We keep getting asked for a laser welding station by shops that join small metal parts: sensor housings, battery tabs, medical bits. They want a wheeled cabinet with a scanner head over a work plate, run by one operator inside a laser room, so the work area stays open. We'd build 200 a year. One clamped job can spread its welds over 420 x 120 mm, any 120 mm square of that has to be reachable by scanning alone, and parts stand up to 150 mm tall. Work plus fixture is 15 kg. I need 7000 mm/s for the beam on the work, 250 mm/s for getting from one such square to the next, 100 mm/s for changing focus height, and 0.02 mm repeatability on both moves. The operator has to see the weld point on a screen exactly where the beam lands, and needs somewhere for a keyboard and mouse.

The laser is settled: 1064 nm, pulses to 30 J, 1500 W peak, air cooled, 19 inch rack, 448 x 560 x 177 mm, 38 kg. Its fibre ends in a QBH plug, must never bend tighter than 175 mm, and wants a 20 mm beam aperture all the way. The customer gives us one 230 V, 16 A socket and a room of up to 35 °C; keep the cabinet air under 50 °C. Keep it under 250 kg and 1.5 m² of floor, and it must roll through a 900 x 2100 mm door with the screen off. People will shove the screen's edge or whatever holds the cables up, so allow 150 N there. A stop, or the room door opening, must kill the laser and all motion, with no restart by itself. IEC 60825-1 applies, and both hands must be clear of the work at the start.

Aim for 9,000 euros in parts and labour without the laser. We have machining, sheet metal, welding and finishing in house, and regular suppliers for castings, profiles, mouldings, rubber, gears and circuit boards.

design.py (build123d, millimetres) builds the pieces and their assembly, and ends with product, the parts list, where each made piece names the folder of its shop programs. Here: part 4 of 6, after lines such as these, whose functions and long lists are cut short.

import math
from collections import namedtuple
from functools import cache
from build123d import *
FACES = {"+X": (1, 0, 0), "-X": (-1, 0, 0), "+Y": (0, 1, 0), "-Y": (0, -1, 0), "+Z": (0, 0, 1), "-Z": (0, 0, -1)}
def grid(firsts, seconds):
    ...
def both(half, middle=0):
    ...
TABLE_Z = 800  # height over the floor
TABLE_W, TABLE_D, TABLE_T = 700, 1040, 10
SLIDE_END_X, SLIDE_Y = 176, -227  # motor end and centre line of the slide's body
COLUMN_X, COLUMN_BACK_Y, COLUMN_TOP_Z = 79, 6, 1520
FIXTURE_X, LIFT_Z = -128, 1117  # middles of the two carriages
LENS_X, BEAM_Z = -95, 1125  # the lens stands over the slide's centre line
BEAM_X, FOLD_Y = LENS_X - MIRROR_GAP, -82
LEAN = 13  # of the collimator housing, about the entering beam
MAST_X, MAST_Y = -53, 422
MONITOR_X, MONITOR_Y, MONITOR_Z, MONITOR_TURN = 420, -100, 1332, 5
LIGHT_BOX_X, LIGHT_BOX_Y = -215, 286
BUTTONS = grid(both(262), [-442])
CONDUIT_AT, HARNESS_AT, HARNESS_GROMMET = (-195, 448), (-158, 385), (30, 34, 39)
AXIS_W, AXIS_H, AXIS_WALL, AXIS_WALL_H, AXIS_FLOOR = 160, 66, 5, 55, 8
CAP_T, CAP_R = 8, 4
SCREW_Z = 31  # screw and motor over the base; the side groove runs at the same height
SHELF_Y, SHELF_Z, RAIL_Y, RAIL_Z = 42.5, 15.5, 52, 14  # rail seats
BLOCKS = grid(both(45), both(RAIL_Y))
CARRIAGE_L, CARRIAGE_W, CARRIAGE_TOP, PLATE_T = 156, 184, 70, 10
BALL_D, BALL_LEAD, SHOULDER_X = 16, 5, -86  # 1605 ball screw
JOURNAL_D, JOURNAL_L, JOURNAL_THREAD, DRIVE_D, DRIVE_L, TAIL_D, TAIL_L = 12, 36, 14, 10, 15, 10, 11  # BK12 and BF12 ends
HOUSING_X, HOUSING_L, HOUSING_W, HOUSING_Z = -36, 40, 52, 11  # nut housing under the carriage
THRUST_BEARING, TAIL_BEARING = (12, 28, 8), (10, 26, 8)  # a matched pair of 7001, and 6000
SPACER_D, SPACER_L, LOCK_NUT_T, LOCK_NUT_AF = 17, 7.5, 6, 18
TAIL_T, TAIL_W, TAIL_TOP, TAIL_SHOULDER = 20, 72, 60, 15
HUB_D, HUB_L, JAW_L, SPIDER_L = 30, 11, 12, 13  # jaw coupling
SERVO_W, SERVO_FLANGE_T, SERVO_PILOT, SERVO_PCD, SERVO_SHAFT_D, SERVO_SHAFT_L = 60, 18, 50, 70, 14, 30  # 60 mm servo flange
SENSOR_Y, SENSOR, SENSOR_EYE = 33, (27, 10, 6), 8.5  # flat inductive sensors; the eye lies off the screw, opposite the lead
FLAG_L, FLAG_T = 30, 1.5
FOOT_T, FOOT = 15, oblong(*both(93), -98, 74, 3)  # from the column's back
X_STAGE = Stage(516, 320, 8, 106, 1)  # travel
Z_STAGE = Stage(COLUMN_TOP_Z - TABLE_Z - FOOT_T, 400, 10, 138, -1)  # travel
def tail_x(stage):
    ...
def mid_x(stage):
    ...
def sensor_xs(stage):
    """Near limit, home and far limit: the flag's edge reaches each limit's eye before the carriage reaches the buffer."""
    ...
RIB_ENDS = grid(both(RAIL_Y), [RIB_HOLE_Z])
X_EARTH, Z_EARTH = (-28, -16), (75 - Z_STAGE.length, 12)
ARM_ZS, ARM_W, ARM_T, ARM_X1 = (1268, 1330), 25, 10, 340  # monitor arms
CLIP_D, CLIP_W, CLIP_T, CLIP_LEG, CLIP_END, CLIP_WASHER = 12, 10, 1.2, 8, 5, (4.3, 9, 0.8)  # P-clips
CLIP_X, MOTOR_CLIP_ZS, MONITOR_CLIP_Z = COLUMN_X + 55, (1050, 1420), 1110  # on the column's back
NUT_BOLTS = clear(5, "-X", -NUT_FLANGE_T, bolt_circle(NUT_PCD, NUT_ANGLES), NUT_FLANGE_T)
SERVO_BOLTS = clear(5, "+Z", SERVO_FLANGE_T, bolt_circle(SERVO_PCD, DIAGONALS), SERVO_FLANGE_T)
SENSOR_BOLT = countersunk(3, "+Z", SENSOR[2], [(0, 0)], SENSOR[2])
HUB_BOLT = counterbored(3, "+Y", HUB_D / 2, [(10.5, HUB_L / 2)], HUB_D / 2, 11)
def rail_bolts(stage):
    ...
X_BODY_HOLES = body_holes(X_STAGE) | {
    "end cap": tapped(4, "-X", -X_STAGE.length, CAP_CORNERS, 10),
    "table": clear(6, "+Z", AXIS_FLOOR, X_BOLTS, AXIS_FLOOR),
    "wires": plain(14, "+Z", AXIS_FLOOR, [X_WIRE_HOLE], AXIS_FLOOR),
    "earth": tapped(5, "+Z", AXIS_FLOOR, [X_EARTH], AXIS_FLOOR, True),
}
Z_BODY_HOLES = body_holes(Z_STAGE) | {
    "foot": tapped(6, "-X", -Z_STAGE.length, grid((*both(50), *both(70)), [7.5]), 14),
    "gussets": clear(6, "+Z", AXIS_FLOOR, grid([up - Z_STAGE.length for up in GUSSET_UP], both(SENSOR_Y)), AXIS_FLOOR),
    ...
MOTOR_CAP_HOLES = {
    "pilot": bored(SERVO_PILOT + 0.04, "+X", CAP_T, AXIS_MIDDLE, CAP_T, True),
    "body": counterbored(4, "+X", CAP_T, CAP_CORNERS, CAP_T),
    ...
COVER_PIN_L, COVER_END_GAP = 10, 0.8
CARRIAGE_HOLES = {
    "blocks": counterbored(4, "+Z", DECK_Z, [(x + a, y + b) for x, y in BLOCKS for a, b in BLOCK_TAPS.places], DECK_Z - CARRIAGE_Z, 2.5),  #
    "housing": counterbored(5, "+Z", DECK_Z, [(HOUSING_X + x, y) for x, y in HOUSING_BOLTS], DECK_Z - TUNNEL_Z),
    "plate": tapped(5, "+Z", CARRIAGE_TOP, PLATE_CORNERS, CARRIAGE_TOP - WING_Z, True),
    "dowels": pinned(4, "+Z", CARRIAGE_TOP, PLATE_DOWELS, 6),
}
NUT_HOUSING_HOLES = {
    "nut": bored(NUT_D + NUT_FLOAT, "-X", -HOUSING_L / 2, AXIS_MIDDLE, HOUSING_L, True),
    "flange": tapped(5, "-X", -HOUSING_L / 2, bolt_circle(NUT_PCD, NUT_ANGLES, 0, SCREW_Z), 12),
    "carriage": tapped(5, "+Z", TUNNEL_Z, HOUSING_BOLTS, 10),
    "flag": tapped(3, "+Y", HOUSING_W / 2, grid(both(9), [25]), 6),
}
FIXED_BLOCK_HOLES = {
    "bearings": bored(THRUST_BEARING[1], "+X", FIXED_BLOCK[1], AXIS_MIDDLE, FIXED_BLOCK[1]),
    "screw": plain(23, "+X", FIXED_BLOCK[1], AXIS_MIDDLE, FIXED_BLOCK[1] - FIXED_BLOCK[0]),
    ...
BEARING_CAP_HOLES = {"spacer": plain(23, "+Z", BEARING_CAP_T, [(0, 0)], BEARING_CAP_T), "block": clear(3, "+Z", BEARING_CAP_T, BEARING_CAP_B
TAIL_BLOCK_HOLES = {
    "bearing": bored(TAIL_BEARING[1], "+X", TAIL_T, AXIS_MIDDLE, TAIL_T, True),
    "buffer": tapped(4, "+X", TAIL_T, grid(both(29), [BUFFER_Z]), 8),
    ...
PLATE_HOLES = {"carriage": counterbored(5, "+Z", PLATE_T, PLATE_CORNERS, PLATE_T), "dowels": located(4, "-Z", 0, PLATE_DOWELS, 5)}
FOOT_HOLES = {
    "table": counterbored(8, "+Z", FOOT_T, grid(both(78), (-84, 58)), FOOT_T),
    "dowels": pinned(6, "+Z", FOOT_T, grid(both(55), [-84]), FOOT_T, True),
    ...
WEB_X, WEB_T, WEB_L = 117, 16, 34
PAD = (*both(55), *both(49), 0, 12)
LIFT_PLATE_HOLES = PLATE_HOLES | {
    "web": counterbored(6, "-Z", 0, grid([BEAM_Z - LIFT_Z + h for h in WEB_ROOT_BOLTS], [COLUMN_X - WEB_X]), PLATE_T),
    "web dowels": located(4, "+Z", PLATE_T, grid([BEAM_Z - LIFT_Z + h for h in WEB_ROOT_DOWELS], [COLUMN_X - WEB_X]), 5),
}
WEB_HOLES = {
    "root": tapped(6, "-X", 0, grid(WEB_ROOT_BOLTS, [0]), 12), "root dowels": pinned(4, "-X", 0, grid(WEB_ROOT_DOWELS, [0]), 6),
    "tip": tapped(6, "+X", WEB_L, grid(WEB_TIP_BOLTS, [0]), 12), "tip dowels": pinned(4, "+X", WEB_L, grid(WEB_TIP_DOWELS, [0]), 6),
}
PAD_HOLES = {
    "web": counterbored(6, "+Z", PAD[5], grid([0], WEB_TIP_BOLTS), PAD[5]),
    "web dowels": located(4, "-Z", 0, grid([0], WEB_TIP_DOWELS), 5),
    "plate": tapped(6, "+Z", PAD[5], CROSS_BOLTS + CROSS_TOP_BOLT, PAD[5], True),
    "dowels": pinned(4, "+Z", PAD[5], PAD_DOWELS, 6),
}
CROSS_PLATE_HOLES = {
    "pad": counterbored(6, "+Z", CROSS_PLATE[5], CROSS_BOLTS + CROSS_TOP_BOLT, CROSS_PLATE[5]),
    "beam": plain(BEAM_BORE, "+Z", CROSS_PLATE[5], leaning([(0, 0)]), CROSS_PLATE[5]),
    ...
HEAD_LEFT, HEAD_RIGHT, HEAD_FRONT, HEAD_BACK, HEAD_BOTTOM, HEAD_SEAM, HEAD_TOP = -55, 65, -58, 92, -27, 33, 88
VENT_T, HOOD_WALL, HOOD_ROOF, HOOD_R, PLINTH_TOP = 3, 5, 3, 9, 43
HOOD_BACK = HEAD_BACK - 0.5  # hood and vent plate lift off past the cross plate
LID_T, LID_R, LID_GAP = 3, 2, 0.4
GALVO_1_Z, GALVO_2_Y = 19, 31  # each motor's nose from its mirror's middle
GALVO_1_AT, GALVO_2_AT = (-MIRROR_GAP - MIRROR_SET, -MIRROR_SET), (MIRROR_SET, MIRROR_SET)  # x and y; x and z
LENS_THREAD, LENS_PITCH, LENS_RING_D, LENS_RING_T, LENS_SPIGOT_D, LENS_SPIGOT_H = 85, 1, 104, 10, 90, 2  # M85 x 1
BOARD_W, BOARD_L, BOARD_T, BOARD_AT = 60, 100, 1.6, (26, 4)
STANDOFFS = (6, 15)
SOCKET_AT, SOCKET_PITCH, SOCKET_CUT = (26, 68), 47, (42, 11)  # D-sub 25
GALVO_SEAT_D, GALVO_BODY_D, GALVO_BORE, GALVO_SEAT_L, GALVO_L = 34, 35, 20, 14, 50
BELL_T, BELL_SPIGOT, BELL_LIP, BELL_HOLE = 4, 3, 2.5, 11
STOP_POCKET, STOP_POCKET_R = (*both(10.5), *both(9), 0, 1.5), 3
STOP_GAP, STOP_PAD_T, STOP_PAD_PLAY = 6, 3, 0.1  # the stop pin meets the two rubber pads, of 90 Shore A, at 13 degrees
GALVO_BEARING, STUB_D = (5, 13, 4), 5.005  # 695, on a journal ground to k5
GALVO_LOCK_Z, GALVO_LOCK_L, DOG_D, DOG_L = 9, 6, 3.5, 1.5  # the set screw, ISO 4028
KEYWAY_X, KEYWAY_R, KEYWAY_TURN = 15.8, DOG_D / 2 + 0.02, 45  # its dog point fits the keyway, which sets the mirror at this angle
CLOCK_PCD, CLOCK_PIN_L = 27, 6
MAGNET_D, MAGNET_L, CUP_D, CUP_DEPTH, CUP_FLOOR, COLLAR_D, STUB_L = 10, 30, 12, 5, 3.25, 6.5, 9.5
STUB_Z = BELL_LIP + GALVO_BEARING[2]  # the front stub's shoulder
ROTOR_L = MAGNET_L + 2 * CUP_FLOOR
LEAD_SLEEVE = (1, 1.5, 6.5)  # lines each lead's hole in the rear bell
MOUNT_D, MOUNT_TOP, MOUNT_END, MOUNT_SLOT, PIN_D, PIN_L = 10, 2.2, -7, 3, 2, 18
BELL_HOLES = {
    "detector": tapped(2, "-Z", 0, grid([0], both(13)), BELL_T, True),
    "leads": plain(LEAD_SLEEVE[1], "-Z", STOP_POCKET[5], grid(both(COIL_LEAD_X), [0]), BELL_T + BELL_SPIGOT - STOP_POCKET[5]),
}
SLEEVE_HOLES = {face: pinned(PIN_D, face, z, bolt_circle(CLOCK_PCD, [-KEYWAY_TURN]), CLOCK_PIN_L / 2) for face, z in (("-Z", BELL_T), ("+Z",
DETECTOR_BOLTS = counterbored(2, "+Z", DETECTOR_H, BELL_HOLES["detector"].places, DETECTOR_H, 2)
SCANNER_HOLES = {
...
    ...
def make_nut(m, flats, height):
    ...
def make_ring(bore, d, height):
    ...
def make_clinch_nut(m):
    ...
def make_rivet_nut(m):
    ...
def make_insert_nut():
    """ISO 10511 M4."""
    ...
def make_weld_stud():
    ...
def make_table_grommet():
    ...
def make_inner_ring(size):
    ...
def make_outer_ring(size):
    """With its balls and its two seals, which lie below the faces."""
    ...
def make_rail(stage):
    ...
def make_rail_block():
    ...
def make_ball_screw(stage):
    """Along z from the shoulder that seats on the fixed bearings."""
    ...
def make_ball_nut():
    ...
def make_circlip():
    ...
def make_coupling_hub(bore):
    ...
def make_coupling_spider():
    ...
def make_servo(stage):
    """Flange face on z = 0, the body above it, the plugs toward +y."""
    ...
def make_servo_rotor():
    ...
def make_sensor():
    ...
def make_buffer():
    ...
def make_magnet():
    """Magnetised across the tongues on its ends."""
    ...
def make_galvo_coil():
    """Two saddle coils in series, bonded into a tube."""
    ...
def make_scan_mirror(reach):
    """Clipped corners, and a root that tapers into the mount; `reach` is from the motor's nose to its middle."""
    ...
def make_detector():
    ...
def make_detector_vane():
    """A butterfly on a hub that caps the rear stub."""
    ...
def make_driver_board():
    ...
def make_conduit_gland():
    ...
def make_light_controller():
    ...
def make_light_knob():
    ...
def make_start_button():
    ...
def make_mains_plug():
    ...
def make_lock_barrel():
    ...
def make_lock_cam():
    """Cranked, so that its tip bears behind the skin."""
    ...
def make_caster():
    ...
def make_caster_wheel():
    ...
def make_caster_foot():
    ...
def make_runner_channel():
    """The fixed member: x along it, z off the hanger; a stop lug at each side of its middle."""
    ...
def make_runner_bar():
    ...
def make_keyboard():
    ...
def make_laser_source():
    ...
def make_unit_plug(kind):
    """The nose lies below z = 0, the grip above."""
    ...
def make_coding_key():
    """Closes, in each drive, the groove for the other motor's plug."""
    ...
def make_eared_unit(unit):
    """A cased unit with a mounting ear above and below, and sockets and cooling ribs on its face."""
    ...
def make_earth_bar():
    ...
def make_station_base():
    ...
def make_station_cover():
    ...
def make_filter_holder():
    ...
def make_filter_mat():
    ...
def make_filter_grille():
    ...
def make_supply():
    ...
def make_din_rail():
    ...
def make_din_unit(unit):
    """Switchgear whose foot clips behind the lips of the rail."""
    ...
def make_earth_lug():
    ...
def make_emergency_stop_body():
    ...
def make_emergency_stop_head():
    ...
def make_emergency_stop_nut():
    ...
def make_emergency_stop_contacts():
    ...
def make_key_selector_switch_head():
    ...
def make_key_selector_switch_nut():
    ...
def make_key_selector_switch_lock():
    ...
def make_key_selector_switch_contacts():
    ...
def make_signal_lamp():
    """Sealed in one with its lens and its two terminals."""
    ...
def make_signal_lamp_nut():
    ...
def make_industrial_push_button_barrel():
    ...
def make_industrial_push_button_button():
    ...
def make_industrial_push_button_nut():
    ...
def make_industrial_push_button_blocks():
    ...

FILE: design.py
def make_rotary_cam_switch_plate():
    with BuildPart() as plate:
        with Locations((0, 0, ROTARY_CAM_SWITCH_PLATE / 2)):
            Box(ROTARY_CAM_SWITCH_A, ROTARY_CAM_SWITCH_A, ROTARY_CAM_SWITCH_PLATE)
        fillet(plate.edges().filter_by(Axis.Z), 3)
        fillet(plate.edges().group_by(Axis.Z)[-1], 1)
        with Locations((0, 0, ROTARY_CAM_SWITCH_PLATE)):
            Cylinder(ROTARY_CAM_SWITCH_KNOB_D / 2 + 0.5, 3, mode=Mode.SUBTRACT)  # the knob's seat
            for a in ROTARY_CAM_SWITCH_ANGLES:  # a mark for each position
                with Locations(Location((0, 0, 0), (0, 0, -a))):
                    with Locations((0, ROTARY_CAM_SWITCH_KNOB_D / 2 + 2.8, 0)):
                        Box(1, 3, 0.8, mode=Mode.SUBTRACT)
        Cylinder(ROTARY_CAM_SWITCH_CENTRE / 2 - 1, 4 * ROTARY_CAM_SWITCH_PLATE, mode=Mode.SUBTRACT)
        with GridLocations(ROTARY_CAM_SWITCH_E, ROTARY_CAM_SWITCH_E, 2, 2):
            Cylinder(ROTARY_CAM_SWITCH_SCREW / 2 + 0.1, 4 * ROTARY_CAM_SWITCH_PLATE, mode=Mode.SUBTRACT)
            with Locations((0, 0, ROTARY_CAM_SWITCH_PLATE)):
                Cylinder(ROTARY_CAM_SWITCH_SCREW + 0.1, 5, mode=Mode.SUBTRACT)
    return plate.part


def make_rotary_cam_switch_body():
    with BuildPart() as body:
        with Locations((0, 0, -ROTARY_CAM_SWITCH_PANEL - ROTARY_CAM_SWITCH_BASE / 2)):
            Box(ROTARY_CAM_SWITCH_B, ROTARY_CAM_SWITCH_B, ROTARY_CAM_SWITCH_BASE)
        fillet(body.edges().filter_by(Axis.Z), 4)
        for k in range(ROTARY_CAM_SWITCH_STAGES):
            z = -ROTARY_CAM_SWITCH_PANEL - ROTARY_CAM_SWITCH_BASE - k * ROTARY_CAM_SWITCH_STAGE
            with BuildSketch(Plane.XY.offset(z)):
                RectangleRounded(ROTARY_CAM_SWITCH_B - 3, ROTARY_CAM_SWITCH_B - 3, 2)
            extrude(amount=-0.6)
            with BuildSketch(Plane.XY.offset(z - 0.6)):
                RectangleRounded(ROTARY_CAM_SWITCH_B, ROTARY_CAM_SWITCH_B - 3, 2)
            extrude(amount=0.6 - ROTARY_CAM_SWITCH_STAGE)
            with Locations(*[(x * ROTARY_CAM_SWITCH_B / 2, y * ROTARY_CAM_SWITCH_B / 4, z - ROTARY_CAM_SWITCH_STAGE / 2) for x in (-1, 1) for y in (-1, 1)]):
                Box(9, 0.2 * ROTARY_CAM_SWITCH_B, ROTARY_CAM_SWITCH_STAGE - 2.6, mode=Mode.SUBTRACT)  # room for the wires
        with BuildSketch(Plane.XY.offset(-ROTARY_CAM_SWITCH_PANEL - ROTARY_CAM_SWITCH_BASE - ROTARY_CAM_SWITCH_STAGES * ROTARY_CAM_SWITCH_STAGE)):
            RectangleRounded(ROTARY_CAM_SWITCH_B - 6, ROTARY_CAM_SWITCH_B - 6, 3)
        extrude(amount=-2)
        with Locations((0, 0, -ROTARY_CAM_SWITCH_PANEL)):
            Cylinder(ROTARY_CAM_SWITCH_CENTRE / 2 - 2, 2 * ROTARY_CAM_SWITCH_PLATE + 1, mode=Mode.SUBTRACT)  # the shaft's socket
            with GridLocations(ROTARY_CAM_SWITCH_E, ROTARY_CAM_SWITCH_E, 2, 2):
                Cylinder(ROTARY_CAM_SWITCH_SCREW / 2 + 0.03, 24, mode=Mode.SUBTRACT)  # threads for the fixing screws, 12 deep
    return body.part


def make_rotary_cam_switch_knob():
    with BuildPart() as knob:
        with Locations((0, 0, ROTARY_CAM_SWITCH_PLATE + 1)):
            Cylinder(ROTARY_CAM_SWITCH_KNOB_D / 2, 4.6)
        with BuildSketch(Plane.XY.offset(ROTARY_CAM_SWITCH_PLATE + 3)):
            SlotOverall(ROTARY_CAM_SWITCH_GRIP, 0.27 * ROTARY_CAM_SWITCH_KNOB_D, rotation=90)
        extrude(amount=ROTARY_CAM_SWITCH_KNOB_H - 3, taper=3)
        fillet(knob.edges().group_by(Axis.Z)[-1], 1)
        with Locations((0, 0.3 * ROTARY_CAM_SWITCH_GRIP, ROTARY_CAM_SWITCH_PLATE + ROTARY_CAM_SWITCH_KNOB_H)):
            Box(1.2, 0.3 * ROTARY_CAM_SWITCH_GRIP, 0.8, mode=Mode.SUBTRACT)  # pointer line
        with Locations((0, 0, -ROTARY_CAM_SWITCH_PANEL / 2)):
            Cylinder(ROTARY_CAM_SWITCH_CENTRE / 2 - 2.1, 2 * ROTARY_CAM_SWITCH_PLATE + ROTARY_CAM_SWITCH_PANEL)  # shaft into the switch
    return knob.part


def make_circular_gx_shell():
    with BuildPart() as shell:
        with BuildSketch(Plane.XY.offset(-CIRCULAR_GX_BACK)):
            Circle(CIRCULAR_GX_REAR / 2)
        extrude(amount=CIRCULAR_GX_BACK)
        with BuildSketch(Plane.XY.offset(-CIRCULAR_GX_FT)):
            Circle(CIRCULAR_GX_FLANGE / 2)
        extrude(amount=CIRCULAR_GX_FT)
        with BuildSketch():
            Circle(CIRCULAR_GX_THREAD / 2)
        extrude(amount=CIRCULAR_GX_FRONT)
        chamfer(shell.faces().sort_by(Axis.Z)[-1].edges(), 0.4)
        Cylinder(CIRCULAR_GX_INSIDE / 2, 3 * CIRCULAR_GX_L, mode=Mode.SUBTRACT)
        with Locations((0, CIRCULAR_GX_INSIDE / 2, 0)):  # the slot for the plug's key
            Box(2.2, 1.2, CIRCULAR_GX_FRONT + 1, align=(Align.CENTER, Align.CENTER, Align.MIN), mode=Mode.SUBTRACT)
    return shell.part


def make_circular_gx_insert():
    with BuildPart() as insert:
        with Locations((0, 0, -CIRCULAR_GX_BACK)):
            Cylinder(CIRCULAR_GX_INSIDE / 2 - 0.03, CIRCULAR_GX_BACK + 1, align=(Align.CENTER, Align.CENTER, Align.MIN))
        with PolarLocations(CIRCULAR_GX_PC / 2, CIRCULAR_GX_RING, start_angle=90 + 180 / CIRCULAR_GX_RING):
            Cylinder(CIRCULAR_GX_PIND / 2 + 0.03, 3 * CIRCULAR_GX_L, mode=Mode.SUBTRACT)
        if CIRCULAR_GX_MID:
            Cylinder(CIRCULAR_GX_PIND / 2 + 0.03, 3 * CIRCULAR_GX_L, mode=Mode.SUBTRACT)
    return insert.part


def make_circular_gx_pins():
    with BuildPart() as pins:
        with BuildSketch(Plane.XY.offset(-CIRCULAR_GX_BACK - CIRCULAR_GX_CUP)) as ends:
            with PolarLocations(CIRCULAR_GX_PC / 2, CIRCULAR_GX_RING, start_angle=90 + 180 / CIRCULAR_GX_RING):
                Circle(CIRCULAR_GX_PIND / 2)
            if CIRCULAR_GX_MID:
                Circle(CIRCULAR_GX_PIND / 2)
        extrude(amount=CIRCULAR_GX_L - 2)
        chamfer(pins.faces().group_by(Axis.Z)[-1].edges(), 0.2 * CIRCULAR_GX_PIND)
        with BuildSketch(Plane.XY.offset(-CIRCULAR_GX_BACK - CIRCULAR_GX_CUP)):  # hollow ends for the solder
            with PolarLocations(CIRCULAR_GX_PC / 2, CIRCULAR_GX_RING, start_angle=90 + 180 / CIRCULAR_GX_RING):
                Circle(0.32 * CIRCULAR_GX_PIND)
            if CIRCULAR_GX_MID:
                Circle(0.32 * CIRCULAR_GX_PIND)
        extrude(amount=CIRCULAR_GX_CUP - 0.5, mode=Mode.SUBTRACT)
    return pins.part


def make_circular_gx_nut():
    with BuildPart() as nut:
        with BuildSketch(Plane.XY.offset(2)):
            RegularPolygon(CIRCULAR_GX_NUT / 2, 6, major_radius=False)
            Circle(CIRCULAR_GX_THREAD / 2 + 0.04, mode=Mode.SUBTRACT)
        extrude(amount=CIRCULAR_GX_NUTT)
    return nut.part


def cable_gland_helper(s, z, h):
    with BuildPart() as hexagon:
        with Locations((0, 0, z)):
            Cylinder(0.578 * s, h, align=(Align.CENTER, Align.CENTER, Align.MIN))
        chamfer(hexagon.faces().sort_by(Axis.Z)[-1].edges(), 0.05 * s)
        with BuildSketch(Plane.XY.offset(z)):
            RegularPolygon(s / 2, 6, major_radius=False)
        extrude(amount=h, mode=Mode.INTERSECT)
    return hexagon.part


def make_cable_gland_body():
    r, top, end = CABLE_GLAND_D / 2, 0.66 * CABLE_GLAND_H, CABLE_GLAND_RING - CABLE_GLAND_TL
    with BuildPart() as body:
        add(cable_gland_helper(CABLE_GLAND_S, CABLE_GLAND_RING, CABLE_GLAND_HEX - CABLE_GLAND_RING))
        with BuildSketch(Plane.XZ):  # entry thread below, neck for the dome nut above
            Polygon((0, end), (r - 0.7, end), (r, end + 0.7), (r, CABLE_GLAND_RING + 0.5), (CABLE_GLAND_NECK / 2, CABLE_GLAND_RING + 0.5), (CABLE_GLAND_NECK / 2, top), (0, top), align=None)
        revolve(axis=Axis.Z)
        with BuildSketch(Plane.XZ):  # cable bore, and the pocket of the seal
            Polygon((0, -CABLE_GLAND_TL - 1), (CABLE_GLAND_CMAX / 2 + 0.4, -CABLE_GLAND_TL - 1), (CABLE_GLAND_CMAX / 2 + 0.4, CABLE_GLAND_HEX), (CABLE_GLAND_SEAL / 2, CABLE_GLAND_HEX), (CABLE_GLAND_SEAL / 2, top + 1), (0, top + 1), align=None)
        revolve(axis=Axis.Z, mode=Mode.SUBTRACT)
    return body.part


def make_cable_gland_seal():
    with BuildPart() as seal:
        with BuildSketch(Plane.XZ):
            Polygon((CABLE_GLAND_CMAX / 2, CABLE_GLAND_HEX), (CABLE_GLAND_SEAL / 2 - 0.05, CABLE_GLAND_HEX), (CABLE_GLAND_SEAL / 2 - 0.05, 0.7 * CABLE_GLAND_H), (CABLE_GLAND_CMAX / 2 + 0.6, 0.93 * CABLE_GLAND_H), (CABLE_GLAND_CMAX / 2, 0.93 * CABLE_GLAND_H), align=None)
        revolve(axis=Axis.Z)
        with BuildSketch():  # the sealing ring under the hexagon
            Circle(CABLE_GLAND_S / 2)
            Circle(CABLE_GLAND_D / 2 + 0.1, mode=Mode.SUBTRACT)
        extrude(amount=CABLE_GLAND_RING)
    return seal.part


def make_cable_gland_dome_nut():
    low, mouth = CABLE_GLAND_HEX + 1, CABLE_GLAND_CMAX / 2 + 0.7
    with BuildPart() as nut:
        add(cable_gland_helper(CABLE_GLAND_S, low, 0.64 * CABLE_GLAND_H - low))
        with BuildSketch(Plane.XZ):  # the rounded dome
            with BuildLine():
                Polyline((0, low), (0.48 * CABLE_GLAND_S, low), (0.48 * CABLE_GLAND_S, 0.7 * CABLE_GLAND_H))
                RadiusArc((0.48 * CABLE_GLAND_S, 0.7 * CABLE_GLAND_H), (mouth + 0.5, CABLE_GLAND_H), -0.42 * CABLE_GLAND_S)
                Polyline((mouth + 0.5, CABLE_GLAND_H), (0, CABLE_GLAND_H), (0, low))
            make_face()
        revolve(axis=Axis.Z)
        with BuildSketch(Plane.XZ):  # thread, then the cone that squeezes the seal
            Polygon((0, low - 1), (CABLE_GLAND_NECK / 2 + 0.05, low - 1), (CABLE_GLAND_NECK / 2 + 0.05, 0.67 * CABLE_GLAND_H), (CABLE_GLAND_SEAL / 2, 0.7 * CABLE_GLAND_H + 0.1), (mouth, 0.93 * CABLE_GLAND_H), (mouth, CABLE_GLAND_H + 1), (0, CABLE_GLAND_H + 1), align=None)
        revolve(axis=Axis.Z, mode=Mode.SUBTRACT)
    return nut.part


def make_cable_gland_locknut():
    with BuildPart() as nut:
        add(cable_gland_helper(CABLE_GLAND_NS, CABLE_GLAND_PANEL, CABLE_GLAND_NT), rotation=(180, 0, 0))
        Cylinder(CABLE_GLAND_D / 2 + 0.05, 4 * CABLE_GLAND_H, mode=Mode.SUBTRACT)
    return nut.part


def make_fan_frame():
    with BuildPart() as frame:
        with BuildSketch(Plane.XY, Plane.XY.offset(FAN_T - FAN_FL)):
            RectangleRounded(FAN_S, FAN_S, (FAN_S - FAN_P) * 0.42)
        extrude(amount=FAN_FL)
        with Locations((0, 0, FAN_T / 2)):
            Cylinder(FAN_S / 2 - 0.2, FAN_T)
            Cylinder(FAN_BORE / 2, FAN_T, mode=Mode.SUBTRACT)
        with Locations((0, 0, FAN_ARM / 2)):
            Cylinder(FAN_HUB / 2, FAN_ARM)  # motor's base, with the circuit board inside
        reach = (FAN_BORE + 1 - FAN_HUB) / 2 + 1
        for k in range(FAN_ARMS):
            with Locations(Location((0, 0, 0), (0, 0, 360 / FAN_ARMS * k - 90)) * Location((FAN_HUB / 2 - 1 + reach / 2, 0, FAN_ARM / 2))):
                Box(reach, 2 * FAN_WIRE + 1.4, FAN_ARM)
        with Locations(*[(x, y, FAN_T / 2) for x in (-FAN_P / 2, FAN_P / 2) for y in (-FAN_P / 2, FAN_P / 2)]):
            Cylinder(FAN_HOLE / 2, FAN_T, mode=Mode.SUBTRACT)
        with Locations((0, -FAN_HUB / 2 + 1 - FAN_S / 2, FAN_WIRE / 2)):
            Box(2 * FAN_WIRE + 0.1, FAN_S, FAN_WIRE + 0.1, mode=Mode.SUBTRACT)  # the leads' channel, out through the flange
    return frame.part


def make_fan_rotor():
    low, high = FAN_ARM + 0.4, FAN_T - 0.5
    tall, tip = high - low - 0.8, FAN_BORE / 2 - 0.012 * FAN_S - 0.1
    with BuildPart() as blade:
        for r, lean in ((FAN_HUB / 2 - 0.6, 48), (tip + 2, 28)):
            c, s = math.cos(math.radians(lean)), math.sin(math.radians(lean))
            half = tall / s / 2 * 0.94
            with BuildSketch(Plane((r, 0, (low + high) / 2), (0, c, s), (1, 0, 0))):
                with BuildLine():
                    ThreePointArc((-half, 0), (0, half * 0.14 + 0.5 + FAN_S / 150), (half, 0))
                    ThreePointArc((half, 0), (0, half * 0.14), (-half, 0))
                make_face()
        loft()
        with Locations((0, 0, (low + high) / 2)):
            Cylinder(tip, high - low, mode=Mode.INTERSECT)
    with BuildPart() as rotor:
        with Locations((0, 0, (low + high) / 2)):
            Cylinder(FAN_HUB / 2, high - low)
        fillet(rotor.edges().group_by(Axis.Z)[-1], FAN_HUB * 0.04)
        for k in range(FAN_BLADES):
            add(blade.part.rotate(Axis.Z, 360 / FAN_BLADES * k))
    return rotor.part


def make_fan_leads():
    start, end = -FAN_HUB / 2 + 0.9, -FAN_S / 2 - 12
    with BuildPart() as leads:
        with Locations(*[Location((x, (start + end) / 2, FAN_WIRE / 2), (90, 0, 0)) for x in (-FAN_WIRE / 2, FAN_WIRE / 2)]):
            Cylinder(FAN_WIRE / 2 - 0.02, start - end)
    return leads.part


def make_rubber_grommet_grommet():
    with BuildPart() as grommet:
        with Locations((0, 0, RUBBER_GROMMET_F / 2), (0, 0, -RUBBER_GROMMET_T - RUBBER_GROMMET_F / 2)):
            Cylinder(RUBBER_GROMMET_OD / 2, RUBBER_GROMMET_F)
        fillet(grommet.edges(), 0.4 * RUBBER_GROMMET_F)
        with Locations((0, 0, -RUBBER_GROMMET_T / 2)):
            Cylinder(RUBBER_GROMMET_HOLE / 2, RUBBER_GROMMET_T)  # the groove that the panel sits in
        with Locations((0, 0, RUBBER_GROMMET_F - RUBBER_GROMMET_SKIN)):
            Cylinder(RUBBER_GROMMET_BORE / 2, RUBBER_GROMMET_H - RUBBER_GROMMET_SKIN, align=(Align.CENTER, Align.CENTER, Align.MAX), mode=Mode.SUBTRACT)
        rims = grommet.edges().filter_by(GeomType.CIRCLE).filter_by(lambda e: abs(e.radius - RUBBER_GROMMET_BORE / 2) < 0.01).sort_by(Axis.Z)
        fillet(rims[:1] if RUBBER_GROMMET_SKIN else rims, 0.2 * RUBBER_GROMMET_F)
    return grommet.part


def make_din_device_case():
    with BuildPart() as case:
        across = both(DIN_DEVICE_W / 2)
        block(*across, *both(DIN_DEVICE_H / 2), 0, DIN_DEVICE_FOOT + DIN_DEVICE_SH)
        block(*across, *both(DIN_DEVICE_NOSE / 2), 0, DIN_DEVICE_FOOT + DIN_DEVICE_D)
        block(*across, *both(DIN_DEVICE_LIPS / 2), 0, DIN_DEVICE_FOOT, Mode.SUBTRACT)
        block(*across, *both(DIN_DEVICE_GROOVE[0] / 2), DIN_DEVICE_FOOT - DIN_DEVICE_GROOVE[1], DIN_DEVICE_FOOT, Mode.SUBTRACT)
        with Locations(*[(0, y, DIN_DEVICE_FOOT + 0.55 * DIN_DEVICE_SH) for y in both(DIN_DEVICE_H / 2)]):
            Box(DIN_DEVICE_W / 2, 2 * DIN_DEVICE_ENTRY, DIN_DEVICE_ENTRY, mode=Mode.SUBTRACT)
    return case.part


# ================================================================ placing
def frame(origin, x_dir, z_dir):
    return Plane(origin, x_dir, z_dir).location


ALONG_X, FLIP, HALF_TURN = Plane.YZ.location, Rot(180, 0, 0), Rot(0, 0, 180)
FACING_FRONT, FACING_BACK = ((1, 0, 0), (0, -1, 0)), ((-1, 0, 0), (0, 1, 0))
FACING_LEFT, FACING_RIGHT = ((0, -1, 0), (-1, 0, 0)), ((0, 1, 0), (1, 0, 0))
UP, DOWN, RIGHT, LEFT, BACK, FRONT = (FACES[f] for f in ("+Z", "-Z", "+X", "-X", "+Y", "-Y"))


def point(place, x=0, y=0, z=0):
    return (place * Pos(x, y, z)).position


def way(place, direction):
    return tuple(point(place, *direction) - point(place))


def dowels(holes, *frames):
    """A 4 x 10 dowel stands half in each of two pieces."""
    return seats(holes, *frames, sink=5)


def behind(holes, *frames, more=0):
    """Where nuts seat, on the far side of these holes."""
    return [seat * FLIP for seat in seats(holes, *frames, sink=holes.depth + more)]


def copies(name, count=1, lot=0):
    """The names of one lot of `count` copies."""
    return [f"{name}-{lot * count + k + 1}" for k in range(count)]


def put(names, direction, travel=60):
    return {"put": [names] if isinstance(names, str) else names, "from": direction, "travel": travel}


def lead(names, *moves):
    """Brought in by several straight moves, given from its place outward as (direction, travel)."""
    return {"put": [names] if isinstance(names, str) else names, "path": [[travel * v for v in direction] for direction, travel in moves]}


def laid(body, corners, r, place=Pos()):
    """Points of a cable that runs straight from corner to corner, with bends of radius r."""
    spots = [point(place, *c) for c in corners]
    ways = [(b - a).normalized() for a, b in zip(spots, spots[1:])]
    through = [[body, spots[0], ways[0]]]
    for spot, come, go in zip(spots[1:], ways, ways[1:]):
        back = r * math.tan(math.radians(come.get_angle(go)) / 2)
        through += [[body, spot - come * back, come], [body, spot + go * back, go]] if back > 0.5 else []
    return [*through, [body, spots[-1], ways[-1]]]


def draped(first, between, last):
    """Points of a cable that hangs in an easy curve between two given points."""
    spots = [Vector(first[1]), *[Vector(p) for _, p in between], Vector(last[1])]
    return [[body, b, ((b - a).normalized() + (c - b).normalized()).normalized()] for (body, _), a, b, c in zip(between, spots, spots[1:], spots[2:])]


def strand(through, radius, angle):
    """One cable of a bundle that starts level and follows these points."""
    across, along, points = Vector(UP), Vector(through[0][2]), []
    for body, spot, direction in through:
        before, along = along, Vector(direction).normalized()
        across -= (before + along) * (across.dot(along) / (1 + before.dot(along)))
        points.append([body, Vector(spot) + (across * math.cos(math.radians(angle)) + along.cross(across) * math.sin(math.radians(angle))) * radius, along])
    return points


def cable(d, *parts, finish="black rubber"):
    through = [p for part in parts for p in part]
    through = [p for p, before in zip(through, [None, *through]) if before is None or (Vector(p[1]) - Vector(before[1])).length > 0.2]
    return {"d": d, "finish": finish, "through": [[body, [round(v, 2) for v in spot], [round(v, 4) for v in direction]] for body, spot, direction in through]}


if __name__ == "__main__":
    table = Pos(0, 0, TABLE_Z)
    front_wall, rear_wall = frame((0, -END_Y, 0), *FACING_FRONT), frame((0, END_Y, 0), *FACING_BACK)
    left_wall, right_wall = frame((-SIDE_X, 0, 0), *FACING_LEFT), frame((SIDE_X, 0, 0), *FACING_RIGHT)

    doors = [(wall * Pos(x, SILL_Z, SKIN), opening) for wall, x, opening in ((left_wall, SIDE_DOOR_X, SIDE_OPENING), (front_wall, 0, FRONT_OPENING), (right_wall, RIGHT_DOOR_X, SIDE_OPENING))]
    door_names = ["Side door-1", "Front door-1", "Side door-2"]
    locks = [place * Pos(x, y, DOOR_T) for place, opening in doors for x, y in lock_places(opening)]
    station = front_wall * Pos(*STATION_AT, SKIN)
    switches, lamp = [station * Pos(0, y, STATION[2]) for y in STATION_YS], station * frame((0, STATION[1] / 2, LAMP_Z), *FACING_BACK)
    main_switch, inlet, interlock = rear_wall * Pos(*MAIN_SWITCH_AT, SKIN), rear_wall * Pos(*MAINS_AT, SKIN), rear_wall * Pos(*INTERLOCK_AT)
    mains_plug = frame((420, END_Y + 90, 18), *FACING_RIGHT)
    fans = [rear_wall * Pos(x, z, -FAN_T) * Rot(0, 0, 180 * (z < SUPPLY_24.y)) for x, z in FANS]  # their leads point toward the supply
    air_filters = [rear_wall * Pos(*p, SKIN) for p in FANS]  # the fans blow filtered air in, which leaves by the doors' slots
    mats = [holder * Pos(0, 0, HOLDER_T + HOLDER_COLLAR) for holder in air_filters]
    drawn_up = lambda drawn_for: Pos(0, 0, drawn_for - SKIN)  # a part behind the skin, whose sheet draws it on a thicker panel
    casters = [Pos(x, y) * Rot(0, 0, 180 * (y > 0)) for x, y in CASTERS]
    runners = [frame((side * HANGER_X, RUNNER_Y, RUNNER_Z), FRONT, (-side, 0, 0)) for side in (-1, 1)]
    drawer, laser = Pos(0, DRAWER_Y, DRAWER_Z), Pos(0, LASER_Y, LASER_Z)
    laser_stops = [laser * Pos(x, y) for x, y in LASER_STOPS if y > 0]
    panel = frame((PANEL_X, PANEL_Y, 0), *FACING_RIGHT)
    on_panel = lambda unit: panel * Pos(unit.x, unit.y)
    jacks = {name: on_panel(unit) * Pos(x, y, unit.deep) for name, (unit, x, y, _) in JACKS.items()}
    supplies = [on_panel(unit) for unit in SUPPLIES]
    bezels = [table * Pos(*p) for p in BUTTONS]
    light_box = table * Pos(LIGHT_BOX_X, LIGHT_BOX_Y)

    slide, column = table * Pos(SLIDE_END_X, SLIDE_Y), frame((COLUMN_X, COLUMN_BACK_Y, COLUMN_TOP_Z), UP, FRONT)
    axes, stages = [slide, column], [(slide, X_STAGE), (column, Z_STAGE)]
    carriage_xs = (FIXTURE_X - SLIDE_END_X, LIFT_Z - COLUMN_TOP_Z)
    carriages = [axis * Pos(x, 0) for axis, x in zip(axes, carriage_xs)]
    plates = [c * Pos(0, 0, CARRIAGE_TOP) for c in carriages]
    housings = [c * Pos(HOUSING_X, 0) for c in carriages]
    ball_nuts = [h * Pos(-HOUSING_L / 2, 0, SCREW_Z) for h in housings]
    rails = [[axis * Pos(mid_x(stage), y, RAIL_Z) for y in both(RAIL_Y)] for axis, stage in stages]
    fixed_blocks, tail_blocks = [a * Pos(SHOULDER_X, 0) for a in axes], [a * Pos(tail_x(s), 0) for a, s in stages]
    shoulders = [f * Pos(0, 0, SCREW_Z) * ALONG_X for f in fixed_blocks]
    tails = [t * Pos(TAIL_SHOULDER - TAIL_BEARING[2], 0, SCREW_Z) * ALONG_X for t in tail_blocks]
    thrust_rings = [s * Pos(0, 0, k * THRUST_BEARING[2]) for s in shoulders for k in (0, 1)]
    bearing_caps = [s * Pos(0, 0, 2 * THRUST_BEARING[2]) for s in shoulders]
    spiders = [s * Pos(0, 0, JOURNAL_L + DRIVE_L) for s in shoulders]
    screw_hubs, motor_hubs = [s * Pos(0, 0, -HUB_L) for s in spiders], [s * Pos(0, 0, SPIDER_L + HUB_L) * FLIP for s in spiders]
    servos = [a * Pos(CAP_T, 0, SCREW_Z) * ALONG_X * Rot(0, 0, angle) for a, angle in zip(axes, (-90, 90))]
    sensors = [a * Pos(x, SENSOR_Y, AXIS_FLOOR) for a, s in stages for x in sensor_xs(s)]
    end_cap = slide * Pos(-X_STAGE.length, 0) * HALF_TURN
    foot = table * Pos(COLUMN_X, COLUMN_BACK_Y)
    studs = [*[place * Pos(*DOOR_STUD_AT) * FLIP for place, _ in doors], Pos(*FRAME_STUD_AT, FLOOR_Z + FLOOR_T) * Rot(0, 0, 90)]
    earth_taps = [panel * Pos(*EARTH_AT), behind(TABLE_HOLES["earth"], table)[0] * HALF_TURN, laser * frame(mouths(LASER_EARTH)[0], RIGHT, BACK),
                  slide * Pos(*X_EARTH, AXIS_FLOOR), column * Pos(*Z_EARTH, AXIS_FLOOR) * Rot(0, 0, 90)]
    earth_points = [*earth_taps, *[stud * Pos(0, 0, STUD_FLANGE[1]) for stud in studs]]
    lugs = [spot * Pos(0, 0, EARTH_WASHER[2]) for spot in earth_points]

    web_y = COLUMN_BACK_Y - CARRIAGE_TOP - PLATE_T
    web, pad = frame((WEB_X, web_y, BEAM_Z), *FACING_LEFT), frame((WEB_X, web_y - WEB_L, BEAM_Z), *FACING_FRONT)
    cross = pad * Pos(0, 0, PAD[5])
    head = Pos(LENS_X, SLIDE_Y, BEAM_Z)
    galvos = [head * frame((*GALVO_1_AT, GALVO_1_Z), (-1, 1, 0), UP), head * frame((GALVO_2_AT[0], GALVO_2_Y, GALVO_2_AT[1]), (1, 0, -1), BACK)]
    sleeves = [g * Rot(0, 0, KEYWAY_TURN) for g in galvos]
    galvo_rings = [g * Pos(0, 0, z) for g in galvos for z in (BELL_LIP, STUB_Z + ROTOR_L)]
    detectors = [g * Pos(0, 0, GALVO_L) for g in galvos]
    boards = [head * Pos(*BOARD_AT, PLINTH_TOP + z) for z in (STANDOFFS[0], sum(STANDOFFS) + BOARD_T)]
    lid, vent = head * frame((0, HEAD_FRONT + LID_T, 0), *FACING_FRONT), head * Pos(HEAD_LEFT, 0) * ALONG_X
    socket = head * frame((SOCKET_AT[0], HOOD_BACK, SOCKET_AT[1]), *FACING_BACK)
    lens_ring = head * Pos(0, 0, HEAD_BOTTOM)
    lens = lens_ring * Pos(0, 0, -LENS_RING_T)
    cube = Pos(BEAM_X, FOLD_Y, BEAM_Z) * Rot(0, -LEAN, 0)
    spines = [cube, cube * HALF_TURN]
    mirror_seat = cube * frame((FOLD_BLOCK[1], 0, 0), (0, 1, 1), RIGHT)
    barrel, top_plate = cube * Pos(0, 0, FOLD_BLOCK[5]), cube * Pos(0, 0, SPINE_Z1)
    port, fold_cover = cube * frame((0, FOLD_BLOCK[3], 0), *FACING_BACK), cube * frame((FOLD_BLOCK[0], 0, 0), *FACING_LEFT)
    camera = port * Pos(0, 0, PORT_T + CAMERA_LENS_L)
    mast = table * Pos(MAST_X, MAST_Y)
    fork = mast * frame((0, 0, MAST_H + PLUG_H), *FACING_FRONT)
    arms = [Pos(0, COLUMN_BACK_Y, z) for z in ARM_ZS]
    clips = [*[frame((CLIP_X, COLUMN_BACK_Y, z), RIGHT, BACK) for z in MOTOR_CLIP_ZS], frame((CLIP_X, COLUMN_BACK_Y, MONITOR_CLIP_Z), LEFT, BACK)]
    slide_clip = table * Pos(mouths(TABLE_HOLES["slide clip"])[0])
    harness_clips, (light_clip,) = ([table * frame(p, FRONT, DOWN) for p in mouths(TABLE_HOLES[name])] for name in ("harness clips", "light clip"))
    table_clips = [slide_clip, *harness_clips, light_clip]
    harness_z, harness_dip = FRAME_TOP - CLIP_T - HARNESS_D / 2, FRAME_TOP - 40
    harness_end = ["frame", Vector(110, 186, 832), Vector(1, -0.35, 0.05).normalized()]
    harness = laid("frame", [(x, HARNESS_AT[1], z) for x, z in ((100, harness_z), (-62, harness_z), (-100, harness_dip), (HARNESS_AT[0], harness_dip), (HARNESS_AT[0], TABLE_Z + 3))], 30)
    harness += [*draped(harness[-1], [("frame", p) for p in ((-126, 338, 860), (-38, 237, 862), (22, 212, 835))], harness_end), harness_end]
    _, tie_at, tie_way = harness[-3]
    tie = frame(tie_at, tie_way.cross(Vector(UP)).cross(tie_way), tie_way)
    monitor = Pos(MONITOR_X, MONITOR_Y, MONITOR_Z) * Rot(0, 0, -MONITOR_TURN) * Rot(90, 0, 0)

    def each(piece, places):
        return [place * piece for place in places]

    def plugs(kind):
        return each(make_unit_plug(kind), [jacks[name] for name, jack in JACKS.items() if jack[-1] is kind])

    assembly = Compound(children=[
        *each(make_side_rail(), [Pos(x, 0, FRAME_ZS[1]) for x in both(FRAME_X)]),  # Side rail
        *each(make_bottom_rail(), [Pos(x, 0, FRAME_ZS[0]) for x in both(FRAME_X)]),  # Bottom rail
        *each(make_frame_bar(), [Pos(0, y, z) * Rot(0, 0, 90) for z in FRAME_ZS for y in (-FRAME_Y, MIDDLE_BAR_Y, FRAME_Y)]),  # Frame bar
        *each(make_frame_bar(), [Pos(x, y, sum(FRAME_ZS) / 2) * Rot(90, 0, 0) for x, y in grid(both(FRAME_X), both(FRAME_Y))]),  # Frame bar
        *each(make_plate_post(), [panel * Pos(x, POST_Z, -PANEL_T - POST / 2) for x in PANEL_BOLT_XS]),  # Plate post
        *each(make_caster_pad(), [c * Pos(0, 0, CASTER_H) for c in casters]),  # Caster pad
        Pos(0, 0, FLOOR_Z) * make_floor_plate(),  # Floor plate
        *each(make_laser_rail(), [frame((0, LASER_Y, 0), *facing) for facing in (FACING_BACK, FACING_FRONT)]),  # Laser rail
        front_wall * make_front_skin(),  # Front skin
        rear_wall * make_rear_skin(),  # Rear skin
        left_wall * make_left_skin(),  # Left skin
        right_wall * make_right_skin(),  # Right skin
        *each(make_drawer_hanger(), [frame((-HANGER_X, HANGER_Y, 0), *FACING_BACK), frame((HANGER_X, HANGER_Y, 0), *FACING_FRONT)]),  # Drawer hanger
        Pos(SIDE_X + SKIN + SHELF[0] / 2, *SHELF_AT) * FLIP * make_mouse_shelf(),  # Mouse shelf
        *each(make_clinch_nut(6), behind(LASER_BOLTS, laser, more=LASER_RAIL_T) + [s * Pos(0, 0, -LASER_RAIL_T) * FLIP for s in laser_stops]),  # Floor nut
        *each(make_clinch_nut(4), behind(RUNNER_BOLTS, *runners, more=HANGER_T)),  # Hanger nut
        *each(make_rivet_nut(8), seats(TABLE_HOLES["frame"], table, sink=TABLE_T)),  # Table nut
        *each(make_rivet_nut(6), seats(PANEL_HOLES["frame"], panel, sink=PANEL_T)),  # Mounting nut
        *each(make_caster(), casters),  # Caster
        *each(make_caster_wheel(), casters),  # Caster wheel
        *each(make_caster_foot(), [c * Pos(0, CASTER_FOOT_Y) for c in casters]),  # Caster foot
        *each(make_cap_screw(6, 12), seats(CASTER_BOLTS, *casters)),  # Caster screw
        *each(make_side_door(), [place for place, opening in doors if opening == SIDE_OPENING]),  # Side door
        doors[1][0] * make_front_door(),  # Front door
        *each(make_door_catch(), [place * Pos(x, y) for place, (w, h) in doors for x, y in grid(both(w / 2 - CATCH[1] - CATCH_GAP), (0, h - CATCH[3] - COAT_ROOM))]),  # Door catch
        *each(make_lock_barrel(), locks),  # Lock barrel
        *each(make_nut(LOCK_D, 22, 3), [place * Pos(0, 0, -DOOR_T) * FLIP for place in locks]),  # Lock nut
        *each(make_lock_cam(), locks),  # Lock cam
        drawer * make_drawer(),  # Drawer
        front_wall * make_drawer_front(),  # Drawer front
        *each(make_runner_channel(), runners),  # Runner channel
        *each(make_runner_bar(), runners),  # Runner bar
        *each(make_button_screw(4, 6), seats(RUNNER_BOLTS, *runners)),  # Runner screw
        *each(make_button_screw(4, 6), seats(RUNNER_TAPS, *runners, sink=-SKIN)),  # Drawer screw
        *each(make_keyboard_ledge(), [drawer * frame((0, KEYBOARD_Y, SKIN), *facing) for facing in (FACING_LEFT, FACING_RIGHT)]),  # Keyboard ledge
        drawer * Pos(0, KEYBOARD_Y, SKIN + LEDGE_H) * make_keyboard(),  # Keyboard
        *each(make_weld_stud(), [station * Pos(*p) for p in STATION_STUDS]),  # Station stud
        station * make_station_base(),  # Station base
        *each(make_nut(*STUD_NUT), [station * Pos(*p, STUD_BOSS[1]) for p in STATION_STUDS]),  # Station nut
        station * make_station_cover(),  # Station cover
        lamp * make_signal_lamp(),  # Emission lamp
        lamp * make_signal_lamp_nut(),  # Lamp ring
        switches[0] * make_emergency_stop_body(),  # Emergency stop
        switches[0] * make_emergency_stop_head(),  # Stop head
        switches[0] * make_emergency_stop_nut(),  # Stop ring
        switches[0] * make_emergency_stop_contacts(),  # Stop contacts
        switches[1] * make_key_selector_switch_head(),  # Key switch
        switches[1] * make_key_selector_switch_lock(),  # Key lock
        switches[1] * make_key_selector_switch_nut(),  # Key ring
        switches[1] * make_key_selector_switch_contacts(),  # Key contacts
        switches[2] * make_industrial_push_button_barrel(),  # Reset switch
        switches[2] * make_industrial_push_button_button(),  # Reset button
        switches[2] * make_industrial_push_button_nut(),  # Reset ring
        switches[2] * make_industrial_push_button_blocks(),  # Reset contacts
        main_switch * make_rotary_cam_switch_plate(),  # Main switch
        main_switch * make_rotary_cam_switch_knob(),  # Main knob
        main_switch * drawn_up(ROTARY_CAM_SWITCH_PANEL) * make_rotary_cam_switch_body(),  # Main contacts
        *each(make_button_screw(4, ROTARY_CAM_SWITCH_SCREW_L), seats(REAR_SKIN_HOLES["switch screws"], rear_wall, sink=-ROTARY_CAM_SWITCH_PLATE / 2)),  # Switch screw
        interlock * make_circular_gx_shell(),  # Interlock socket
        interlock * make_circular_gx_insert(),  # Interlock insert
        interlock * make_circular_gx_pins(),  # Interlock pins
        interlock * Pos(0, 0, SKIN - 2) * make_circular_gx_nut(),  # Interlock nut
        inlet * make_cable_gland_body(),  # Mains gland
        inlet * make_cable_gland_seal(),  # Gland seal
        inlet * make_cable_gland_dome_nut(),  # Gland cap
        inlet * drawn_up(CABLE_GLAND_PANEL) * make_cable_gland_locknut(),  # Gland nut
        mains_plug * make_mains_plug(),  # Mains plug
        *each(make_fan_frame(), fans),  # Fan
        *each(make_fan_rotor(), fans),  # Fan rotor
        *each(make_fan_leads(), fans),  # Fan leads
        *each(make_filter_holder(), air_filters),  # Filter holder
        *each(make_filter_mat(), mats),  # Filter mat
        *each(make_filter_grille(), [mat * Pos(0, 0, AIR_FILTER[1]) for mat in mats]),  # Filter grille
        *each(make_button_screw(4, 16), seats(REAR_SKIN_HOLES["fans"], rear_wall, sink=-HOLDER_T)),  # Fan screw
        *each(make_insert_nut(), behind(REAR_SKIN_HOLES["fans"], rear_wall, more=FAN_FL)),  # Fan nut
        laser * make_laser_source(),  # Laser source
        *each(make_cap_screw(6, 12), seats(LASER_BOLTS, laser) + laser_stops),  # Laser screw
        panel * make_mounting_plate(),  # Mounting plate
        *each(make_clinch_nut(4), behind(PANEL_HOLES["units"], panel)),  # Unit nut
        *each(make_clinch_nut(5), behind(PANEL_HOLES["earth"], panel)),  # Earth nut
        *each(make_ring(*PANEL_WASHER), seats(PANEL_HOLES["frame"], panel)),  # Mounting washer
        *each(make_button_screw(6, 20), seats(PANEL_HOLES["frame"], panel, sink=-PANEL_WASHER[2])),  # Mounting screw
        on_panel(PC) * make_eared_unit(PC),  # Industrial PC
        on_panel(CONTROL) * make_eared_unit(CONTROL),  # Control module
        *each(make_eared_unit(X_DRIVE), [on_panel(X_DRIVE), on_panel(Z_DRIVE)]),  # Servo drive
        *each(make_coding_key(), [jacks["x power"] * Pos(Z_MOTOR_PLUG.code, 0), jacks["z power"] * Pos(X_MOTOR_PLUG.code, 0)]),  # Coding key
        *plugs(SENSOR_PLUG),  # Lead plug
        *plugs(USB_PLUG),  # Camera plug
        *plugs(HDMI_PLUG),  # Monitor plug
        *plugs(SCANNER_PLUG),  # Scanner plug
        *plugs(LASER_PLUG),  # Laser plug
        *plugs(X_MOTOR_PLUG),  # Slide power plug
        *plugs(Z_MOTOR_PLUG),  # Column power plug
        *plugs(ENCODER_PLUG),  # Encoder plug
        on_panel(FILTER) * make_eared_unit(FILTER),  # Mains filter
        on_panel(DIN_RAIL) * make_din_rail(),  # DIN rail
        on_panel(EARTH_BAR) * make_earth_bar(),  # Earth bar
        *each(make_button_screw(4, 8), [s for unit, bolts in UNIT_BOLTS.items() if unit not in SUPPLIES for s in seats(bolts, on_panel(unit))]),  # Unit screw
        *each(make_supply_plate(), supplies),  # Supply plate
        supplies[0] * Pos(0, 0, SUPPLY_PLATE_T) * make_supply(),  # Control supply
        supplies[1] * Pos(0, 0, SUPPLY_PLATE_T) * make_supply(),  # Scanner supply
        *each(make_button_screw(3, 6), seats(SUPPLY_PLATE_HOLES["supply"], *supplies)),  # Supply screw
        *each(make_button_screw(4, 10), seats(SUPPLY_PLATE_HOLES["ears"], *supplies)),  # Supply plate screw
        on_panel(BREAKER) * make_din_unit(BREAKER),  # Breaker
        *each(make_din_unit(CONTACTOR_1), [on_panel(unit) for unit in CONTACTORS]),  # Contactor
        on_panel(SAFETY_RELAY) * make_din_unit(SAFETY_RELAY),  # Safety relay
        on_panel(BRAKE_RELAY) * Pos(0, 0, DIN_RAIL.deep - DIN_DEVICE_FOOT) * make_din_device_case(),  # Brake relay
        on_panel(TERMINALS) * make_din_unit(TERMINALS),  # Terminal block
        *each(make_weld_stud(), studs),  # Earth stud
        *each(make_earth_lug(), lugs),  # Earth lug
        *each(make_ring(*EARTH_WASHER), earth_points),  # Earth washer
        *each(make_button_screw(5, 8), [lug * Pos(0, 0, LUG_T) for lug in lugs[:len(earth_taps)]]),  # Earth screw
        *each(make_nut(*STUD_NUT), [lug * Pos(0, 0, LUG_T) for lug in lugs[len(earth_taps):]]),  # Stud nut
        table * make_table_top(),  # Table top
        *each(make_button_screw(8, 25), seats(TABLE_HOLES["frame"], table)),  # Table screw
        *each(make_button_bezel(), bezels),  # Button bezel
        *each(make_start_button(), [b * Pos(0, 0, BEZEL_T) for b in bezels]),  # Start button
        *each(make_nut(SWITCH_D, 26, 4), [b * FLIP for b in bezels]),  # Panel nut
        *each(make_sunk_screw(3, 12), seats(BEZEL_HOLES["table"], *bezels)),  # Bezel screw
        light_box * make_light_controller(),  # Light controller
        *each(make_light_knob(), [light_box * frame((x, -LIGHT_BOX[1] / 2, LIGHT_BOX[2] / 2), *FACING_FRONT) for x in LIGHT_KNOBS]),  # Light knob
        *each(make_button_screw(3, 10), seats(LIGHT_BOX_BOLTS, light_box)),  # Light box screw
        table * Pos(*HARNESS_AT) * make_table_grommet(),  # Table grommet
        *each(make_conduit_gland(), [table * Pos(*CONDUIT_AT), top_plate * FLIP]),  # Conduit gland
        slide * make_slide_body(),  # Slide body
        column * make_column_body(),  # Column body
        slide * make_slide_cover(),  # Slide cover
        column * make_column_cover(),  # Column cover
        *each(make_motor_cap(), axes),  # Motor cap
        end_cap * make_end_cap(),  # End cap
        *each(make_cap_screw(4, 12), seats(MOTOR_CAP_HOLES["body"], *axes, end_cap)),  # Cap screw
        *each(make_cap_screw(3, 10), seats(MOTOR_CAP_HOLES["cover"], *axes)),  # Cover screw
        *each(make_dowel(3, COVER_PIN_L), [a * Pos(-s.length - 4, y, z) * ALONG_X for a, s in stages for y, z in RIB_ENDS]),  # Cover pin
        *each(make_cap_screw(6, 16), seats(X_BODY_HOLES["table"], slide)),  # Slide screw
        *each(make_rail(X_STAGE), rails[0]),  # Slide rail
        *each(make_rail(Z_STAGE), rails[1]),  # Column rail
        *each(make_cap_screw(4, 16), seats(rail_bolts(X_STAGE), *rails[0]) + seats(rail_bolts(Z_STAGE), *rails[1])),  # Rail screw
        *each(make_rail_block(), [c * Pos(x, y, RAIL_Z) for c in carriages for x, y in BLOCKS]),  # Rail block
        *each(make_carriage(), carriages),  # Carriage
        *each(make_cap_screw(4, 20), seats(CARRIAGE_HOLES["blocks"], *carriages)),  # Block screw
        *each(make_nut_housing(), housings),  # Nut housing
        *each(make_cap_screw(5, 12), seats(CARRIAGE_HOLES["housing"], *carriages)),  # Housing screw
        shoulders[0] * FLIP * make_ball_screw(X_STAGE),  # Slide ball screw
        shoulders[1] * FLIP * make_ball_screw(Z_STAGE),  # Column ball screw
        ball_nuts[0] * make_ball_nut(),  # Slide ball nut
        ball_nuts[1] * make_ball_nut(),  # Column ball nut
        *each(make_cap_screw(5, 20), seats(NUT_BOLTS, *ball_nuts)),  # Flange screw
        *each(make_sensor_flag(), [h * ALONG_X for h in housings]),  # Sensor flag
        *each(make_button_screw(3, 6), seats(NUT_HOUSING_HOLES["flag"], *housings, sink=-FLAG_T)),  # Flag screw
        *each(make_sensor(), sensors),  # Limit sensor
        *each(make_sunk_screw(3, 12), seats(SENSOR_BOLT, *sensors)),  # Sensor screw
        *each(make_fixed_block(), fixed_blocks),  # Fixed block
        *each(make_tail_block(), tail_blocks),  # Tail block
        *each(make_cap_screw(5, 40), [s for f, t in zip(fixed_blocks, tail_blocks) for s in seats(FIXED_BLOCK_HOLES["body"], f) + seats(TAIL_BLOCK_HOLES["body"], t)]),  # Support screw
        *each(make_cap_screw(5, 16), behind(TAIL_BLOCK_HOLES["toes"], *tail_blocks)),  # Toe screw

        *each(make_dowel(4, 10), dowels(X_BODY_HOLES["dowels"], slide) + dowels(Z_BODY_HOLES["dowels"], column)),  # Support dowel
        *each(make_inner_ring(THRUST_BEARING), thrust_rings),  # Fixed bearing inner
        *each(make_outer_ring(THRUST_BEARING), thrust_rings),  # Fixed bearing outer
        *each(make_bearing_cap(), bearing_caps),  # Bearing cap
        *each(make_cap_screw(3, 12), seats(BEARING_CAP_HOLES["block"], *bearing_caps)),  # Bearing cap screw
        *each(make_bearing_spacer(), bearing_caps),  # Bearing spacer
        *each(make_nut(JOURNAL_D, LOCK_NUT_AF, LOCK_NUT_T), [c * Pos(0, 0, SPACER_L + k * LOCK_NUT_T) for c in bearing_caps for k in (0, 1)]),  # Bearing nut
        *each(make_inner_ring(TAIL_BEARING), tails),  # Tail bearing inner
        *each(make_outer_ring(TAIL_BEARING), tails),  # Tail bearing outer
        *each(make_circlip(), [t * FLIP for t in tails]),  # Circlip
        *each(make_buffer(), [s for a, t in zip(axes, tail_blocks) for s in (seats(MOTOR_CAP_HOLES["buffer"], a, sink=CAP_T)[0] * FLIP, *seats(TAIL_BLOCK_HOLES["buffer"], t))]),  # Buffer
        *each(make_coupling_hub(DRIVE_D), screw_hubs),  # Screw hub
        *each(make_coupling_spider(), spiders),  # Coupling spider
        *each(make_coupling_hub(SERVO_SHAFT_D), motor_hubs),  # Motor hub
        *each(make_cap_screw(3, 12), seats(HUB_BOLT, *screw_hubs, *motor_hubs)),  # Hub screw
        servos[0] * make_servo(X_STAGE),  # Slide motor
        servos[1] * make_servo(Z_STAGE),  # Column motor
        servos[0] * make_servo_rotor(),  # Slide rotor
        servos[1] * make_servo_rotor(),  # Column rotor
        *each(make_cap_screw(5, 25), seats(SERVO_BOLTS, *servos)),  # Motor screw
        plates[0] * make_fixture_plate(),  # Fixture plate
        plates[1] * make_lift_plate(),  # Lift plate
        *each(make_cap_screw(5, 16), seats(PLATE_HOLES["carriage"], *plates)),  # Plate screw
        *each(make_dowel(4, 10), dowels(CARRIAGE_HOLES["dowels"], *carriages)),  # Plate dowel
        foot * make_column_foot(),  # Column foot
        *each(make_gusset(), [foot * frame((x, 0, FOOT_T), *FACING_RIGHT) for x in both(SENSOR_Y)]),  # Gusset
        *each(make_cap_screw(6, 20), seats(Z_BODY_HOLES["gussets"], column)),  # Gusset screw
        *each(make_cap_screw(6, 20), seats(FOOT_HOLES["body"], foot) + seats(FOOT_HOLES["gussets"], foot)),  # Foot screw
        *each(make_cap_screw(8, 16), seats(FOOT_HOLES["table"], foot)),  # Column bolt
        *each(make_dowel(6, 20), seats(TABLE_HOLES["dowels"], table, sink=8)),  # Foot dowel
        web * make_bracket_web(),  # Bracket web
        pad * make_bracket_pad(),  # Bracket pad
        cross * make_cross_plate(),  # Cross plate
        *each(make_cap_screw(6, 14), seats(LIFT_PLATE_HOLES["web"], plates[1]) + seats(PAD_HOLES["web"], pad)),  # Web screw
        *each(make_dowel(4, 10), dowels(WEB_HOLES["root dowels"], web) + dowels(WEB_HOLES["tip dowels"], web) + dowels(PAD_HOLES["dowels"], pad)),  # Bracket dowel
        *each(make_cap_screw(6, 20), seats(CROSS_PLATE_HOLES["pad"], cross)),  # Cross plate screw
        *each(make_button_screw(4, 6), seats(CROSS_PLATE_HOLES["blanking screw"], cross)),  # Blanking screw
        head * make_scanner_block(),  # Scanner block
        *each(make_cap_screw(5, 16), seats(CROSS_PLATE_HOLES["head"], cross)),  # Head screw
        *each(make_dowel(4, 10), dowels(SCANNER_HOLES["dowels"], head) + dowels(FOLD_HOLES["dowels"], cube)),  # Head dowel
        *each(make_galvo_sleeve(), sleeves),  # Galvo sleeve
        *each(make_dowel(PIN_D, CLOCK_PIN_L), [s for sleeve in sleeves for holes in SLEEVE_HOLES.values() for s in seats(holes, sleeve, sink=holes.depth)]),  # Bell dowel
        *each(make_galvo_bell(), [p for g, d in zip(galvos, detectors) for p in (g, d * FLIP)]),  # Galvo bell
        *each(make_galvo_coil(), [g * Pos(0, 0, GALVO_L / 2) for g in galvos]),  # Galvo coil
        *each(make_ring(*LEAD_SLEEVE), seats(BELL_HOLES["leads"], *[d * FLIP for d in detectors], sink=LEAD_SLEEVE[2] - 0.5)),  # Lead grommet
        *each(make_magnet(), [g * Pos(0, 0, STUB_Z + CUP_FLOOR) for g in galvos]),  # Galvo magnet
        *each(make_stub_shaft(), [g * p for g in galvos for p in (Pos(0, 0, STUB_Z), Pos(0, 0, STUB_Z + ROTOR_L) * FLIP)]),  # Stub shaft
        *each(make_inner_ring(GALVO_BEARING), galvo_rings),  # Galvo bearing inner
        *each(make_outer_ring(GALVO_BEARING), galvo_rings),  # Galvo bearing outer
        *each(make_ring(10.6, 12.8, 0.5), [d * Pos(0, 0, -BELL_LIP) * FLIP for d in detectors]),  # Wave washer
        *each(make_stop_pad(), [g * Rot(0, 0, angle) * Pos(0, 0, STOP_POCKET[5] - STOP_PAD_T) for g in galvos for angle in (0, 180)]),  # Stop pad
        *each(make_mirror_mount(), galvos),  # Mirror mount
        *each(make_dowel(PIN_D, PIN_L), [g * Pos(-PIN_L / 2, 0) * ALONG_X for g in galvos]),  # Stop pin
        galvos[0] * make_scan_mirror(GALVO_1_Z),  # First mirror
        galvos[1] * make_scan_mirror(GALVO_2_Y),  # Second mirror
        *each(make_detector_vane(), [g * Pos(0, 0, STUB_Z + ROTOR_L + STUB_L) for g in galvos]),  # Detector vane
        *each(make_detector(), detectors),  # Position detector
        *each(make_cap_screw(2, 10), seats(DETECTOR_BOLTS, *detectors)),  # Detector screw
        *each(make_dog_screw(5, GALVO_LOCK_L), [s * Pos(KEYWAY_X + GALVO_LOCK_L, 0, GALVO_LOCK_Z) * ALONG_X for s in sleeves]),  # Galvo set screw
        *each(make_driver_board(), boards),  # Driver board
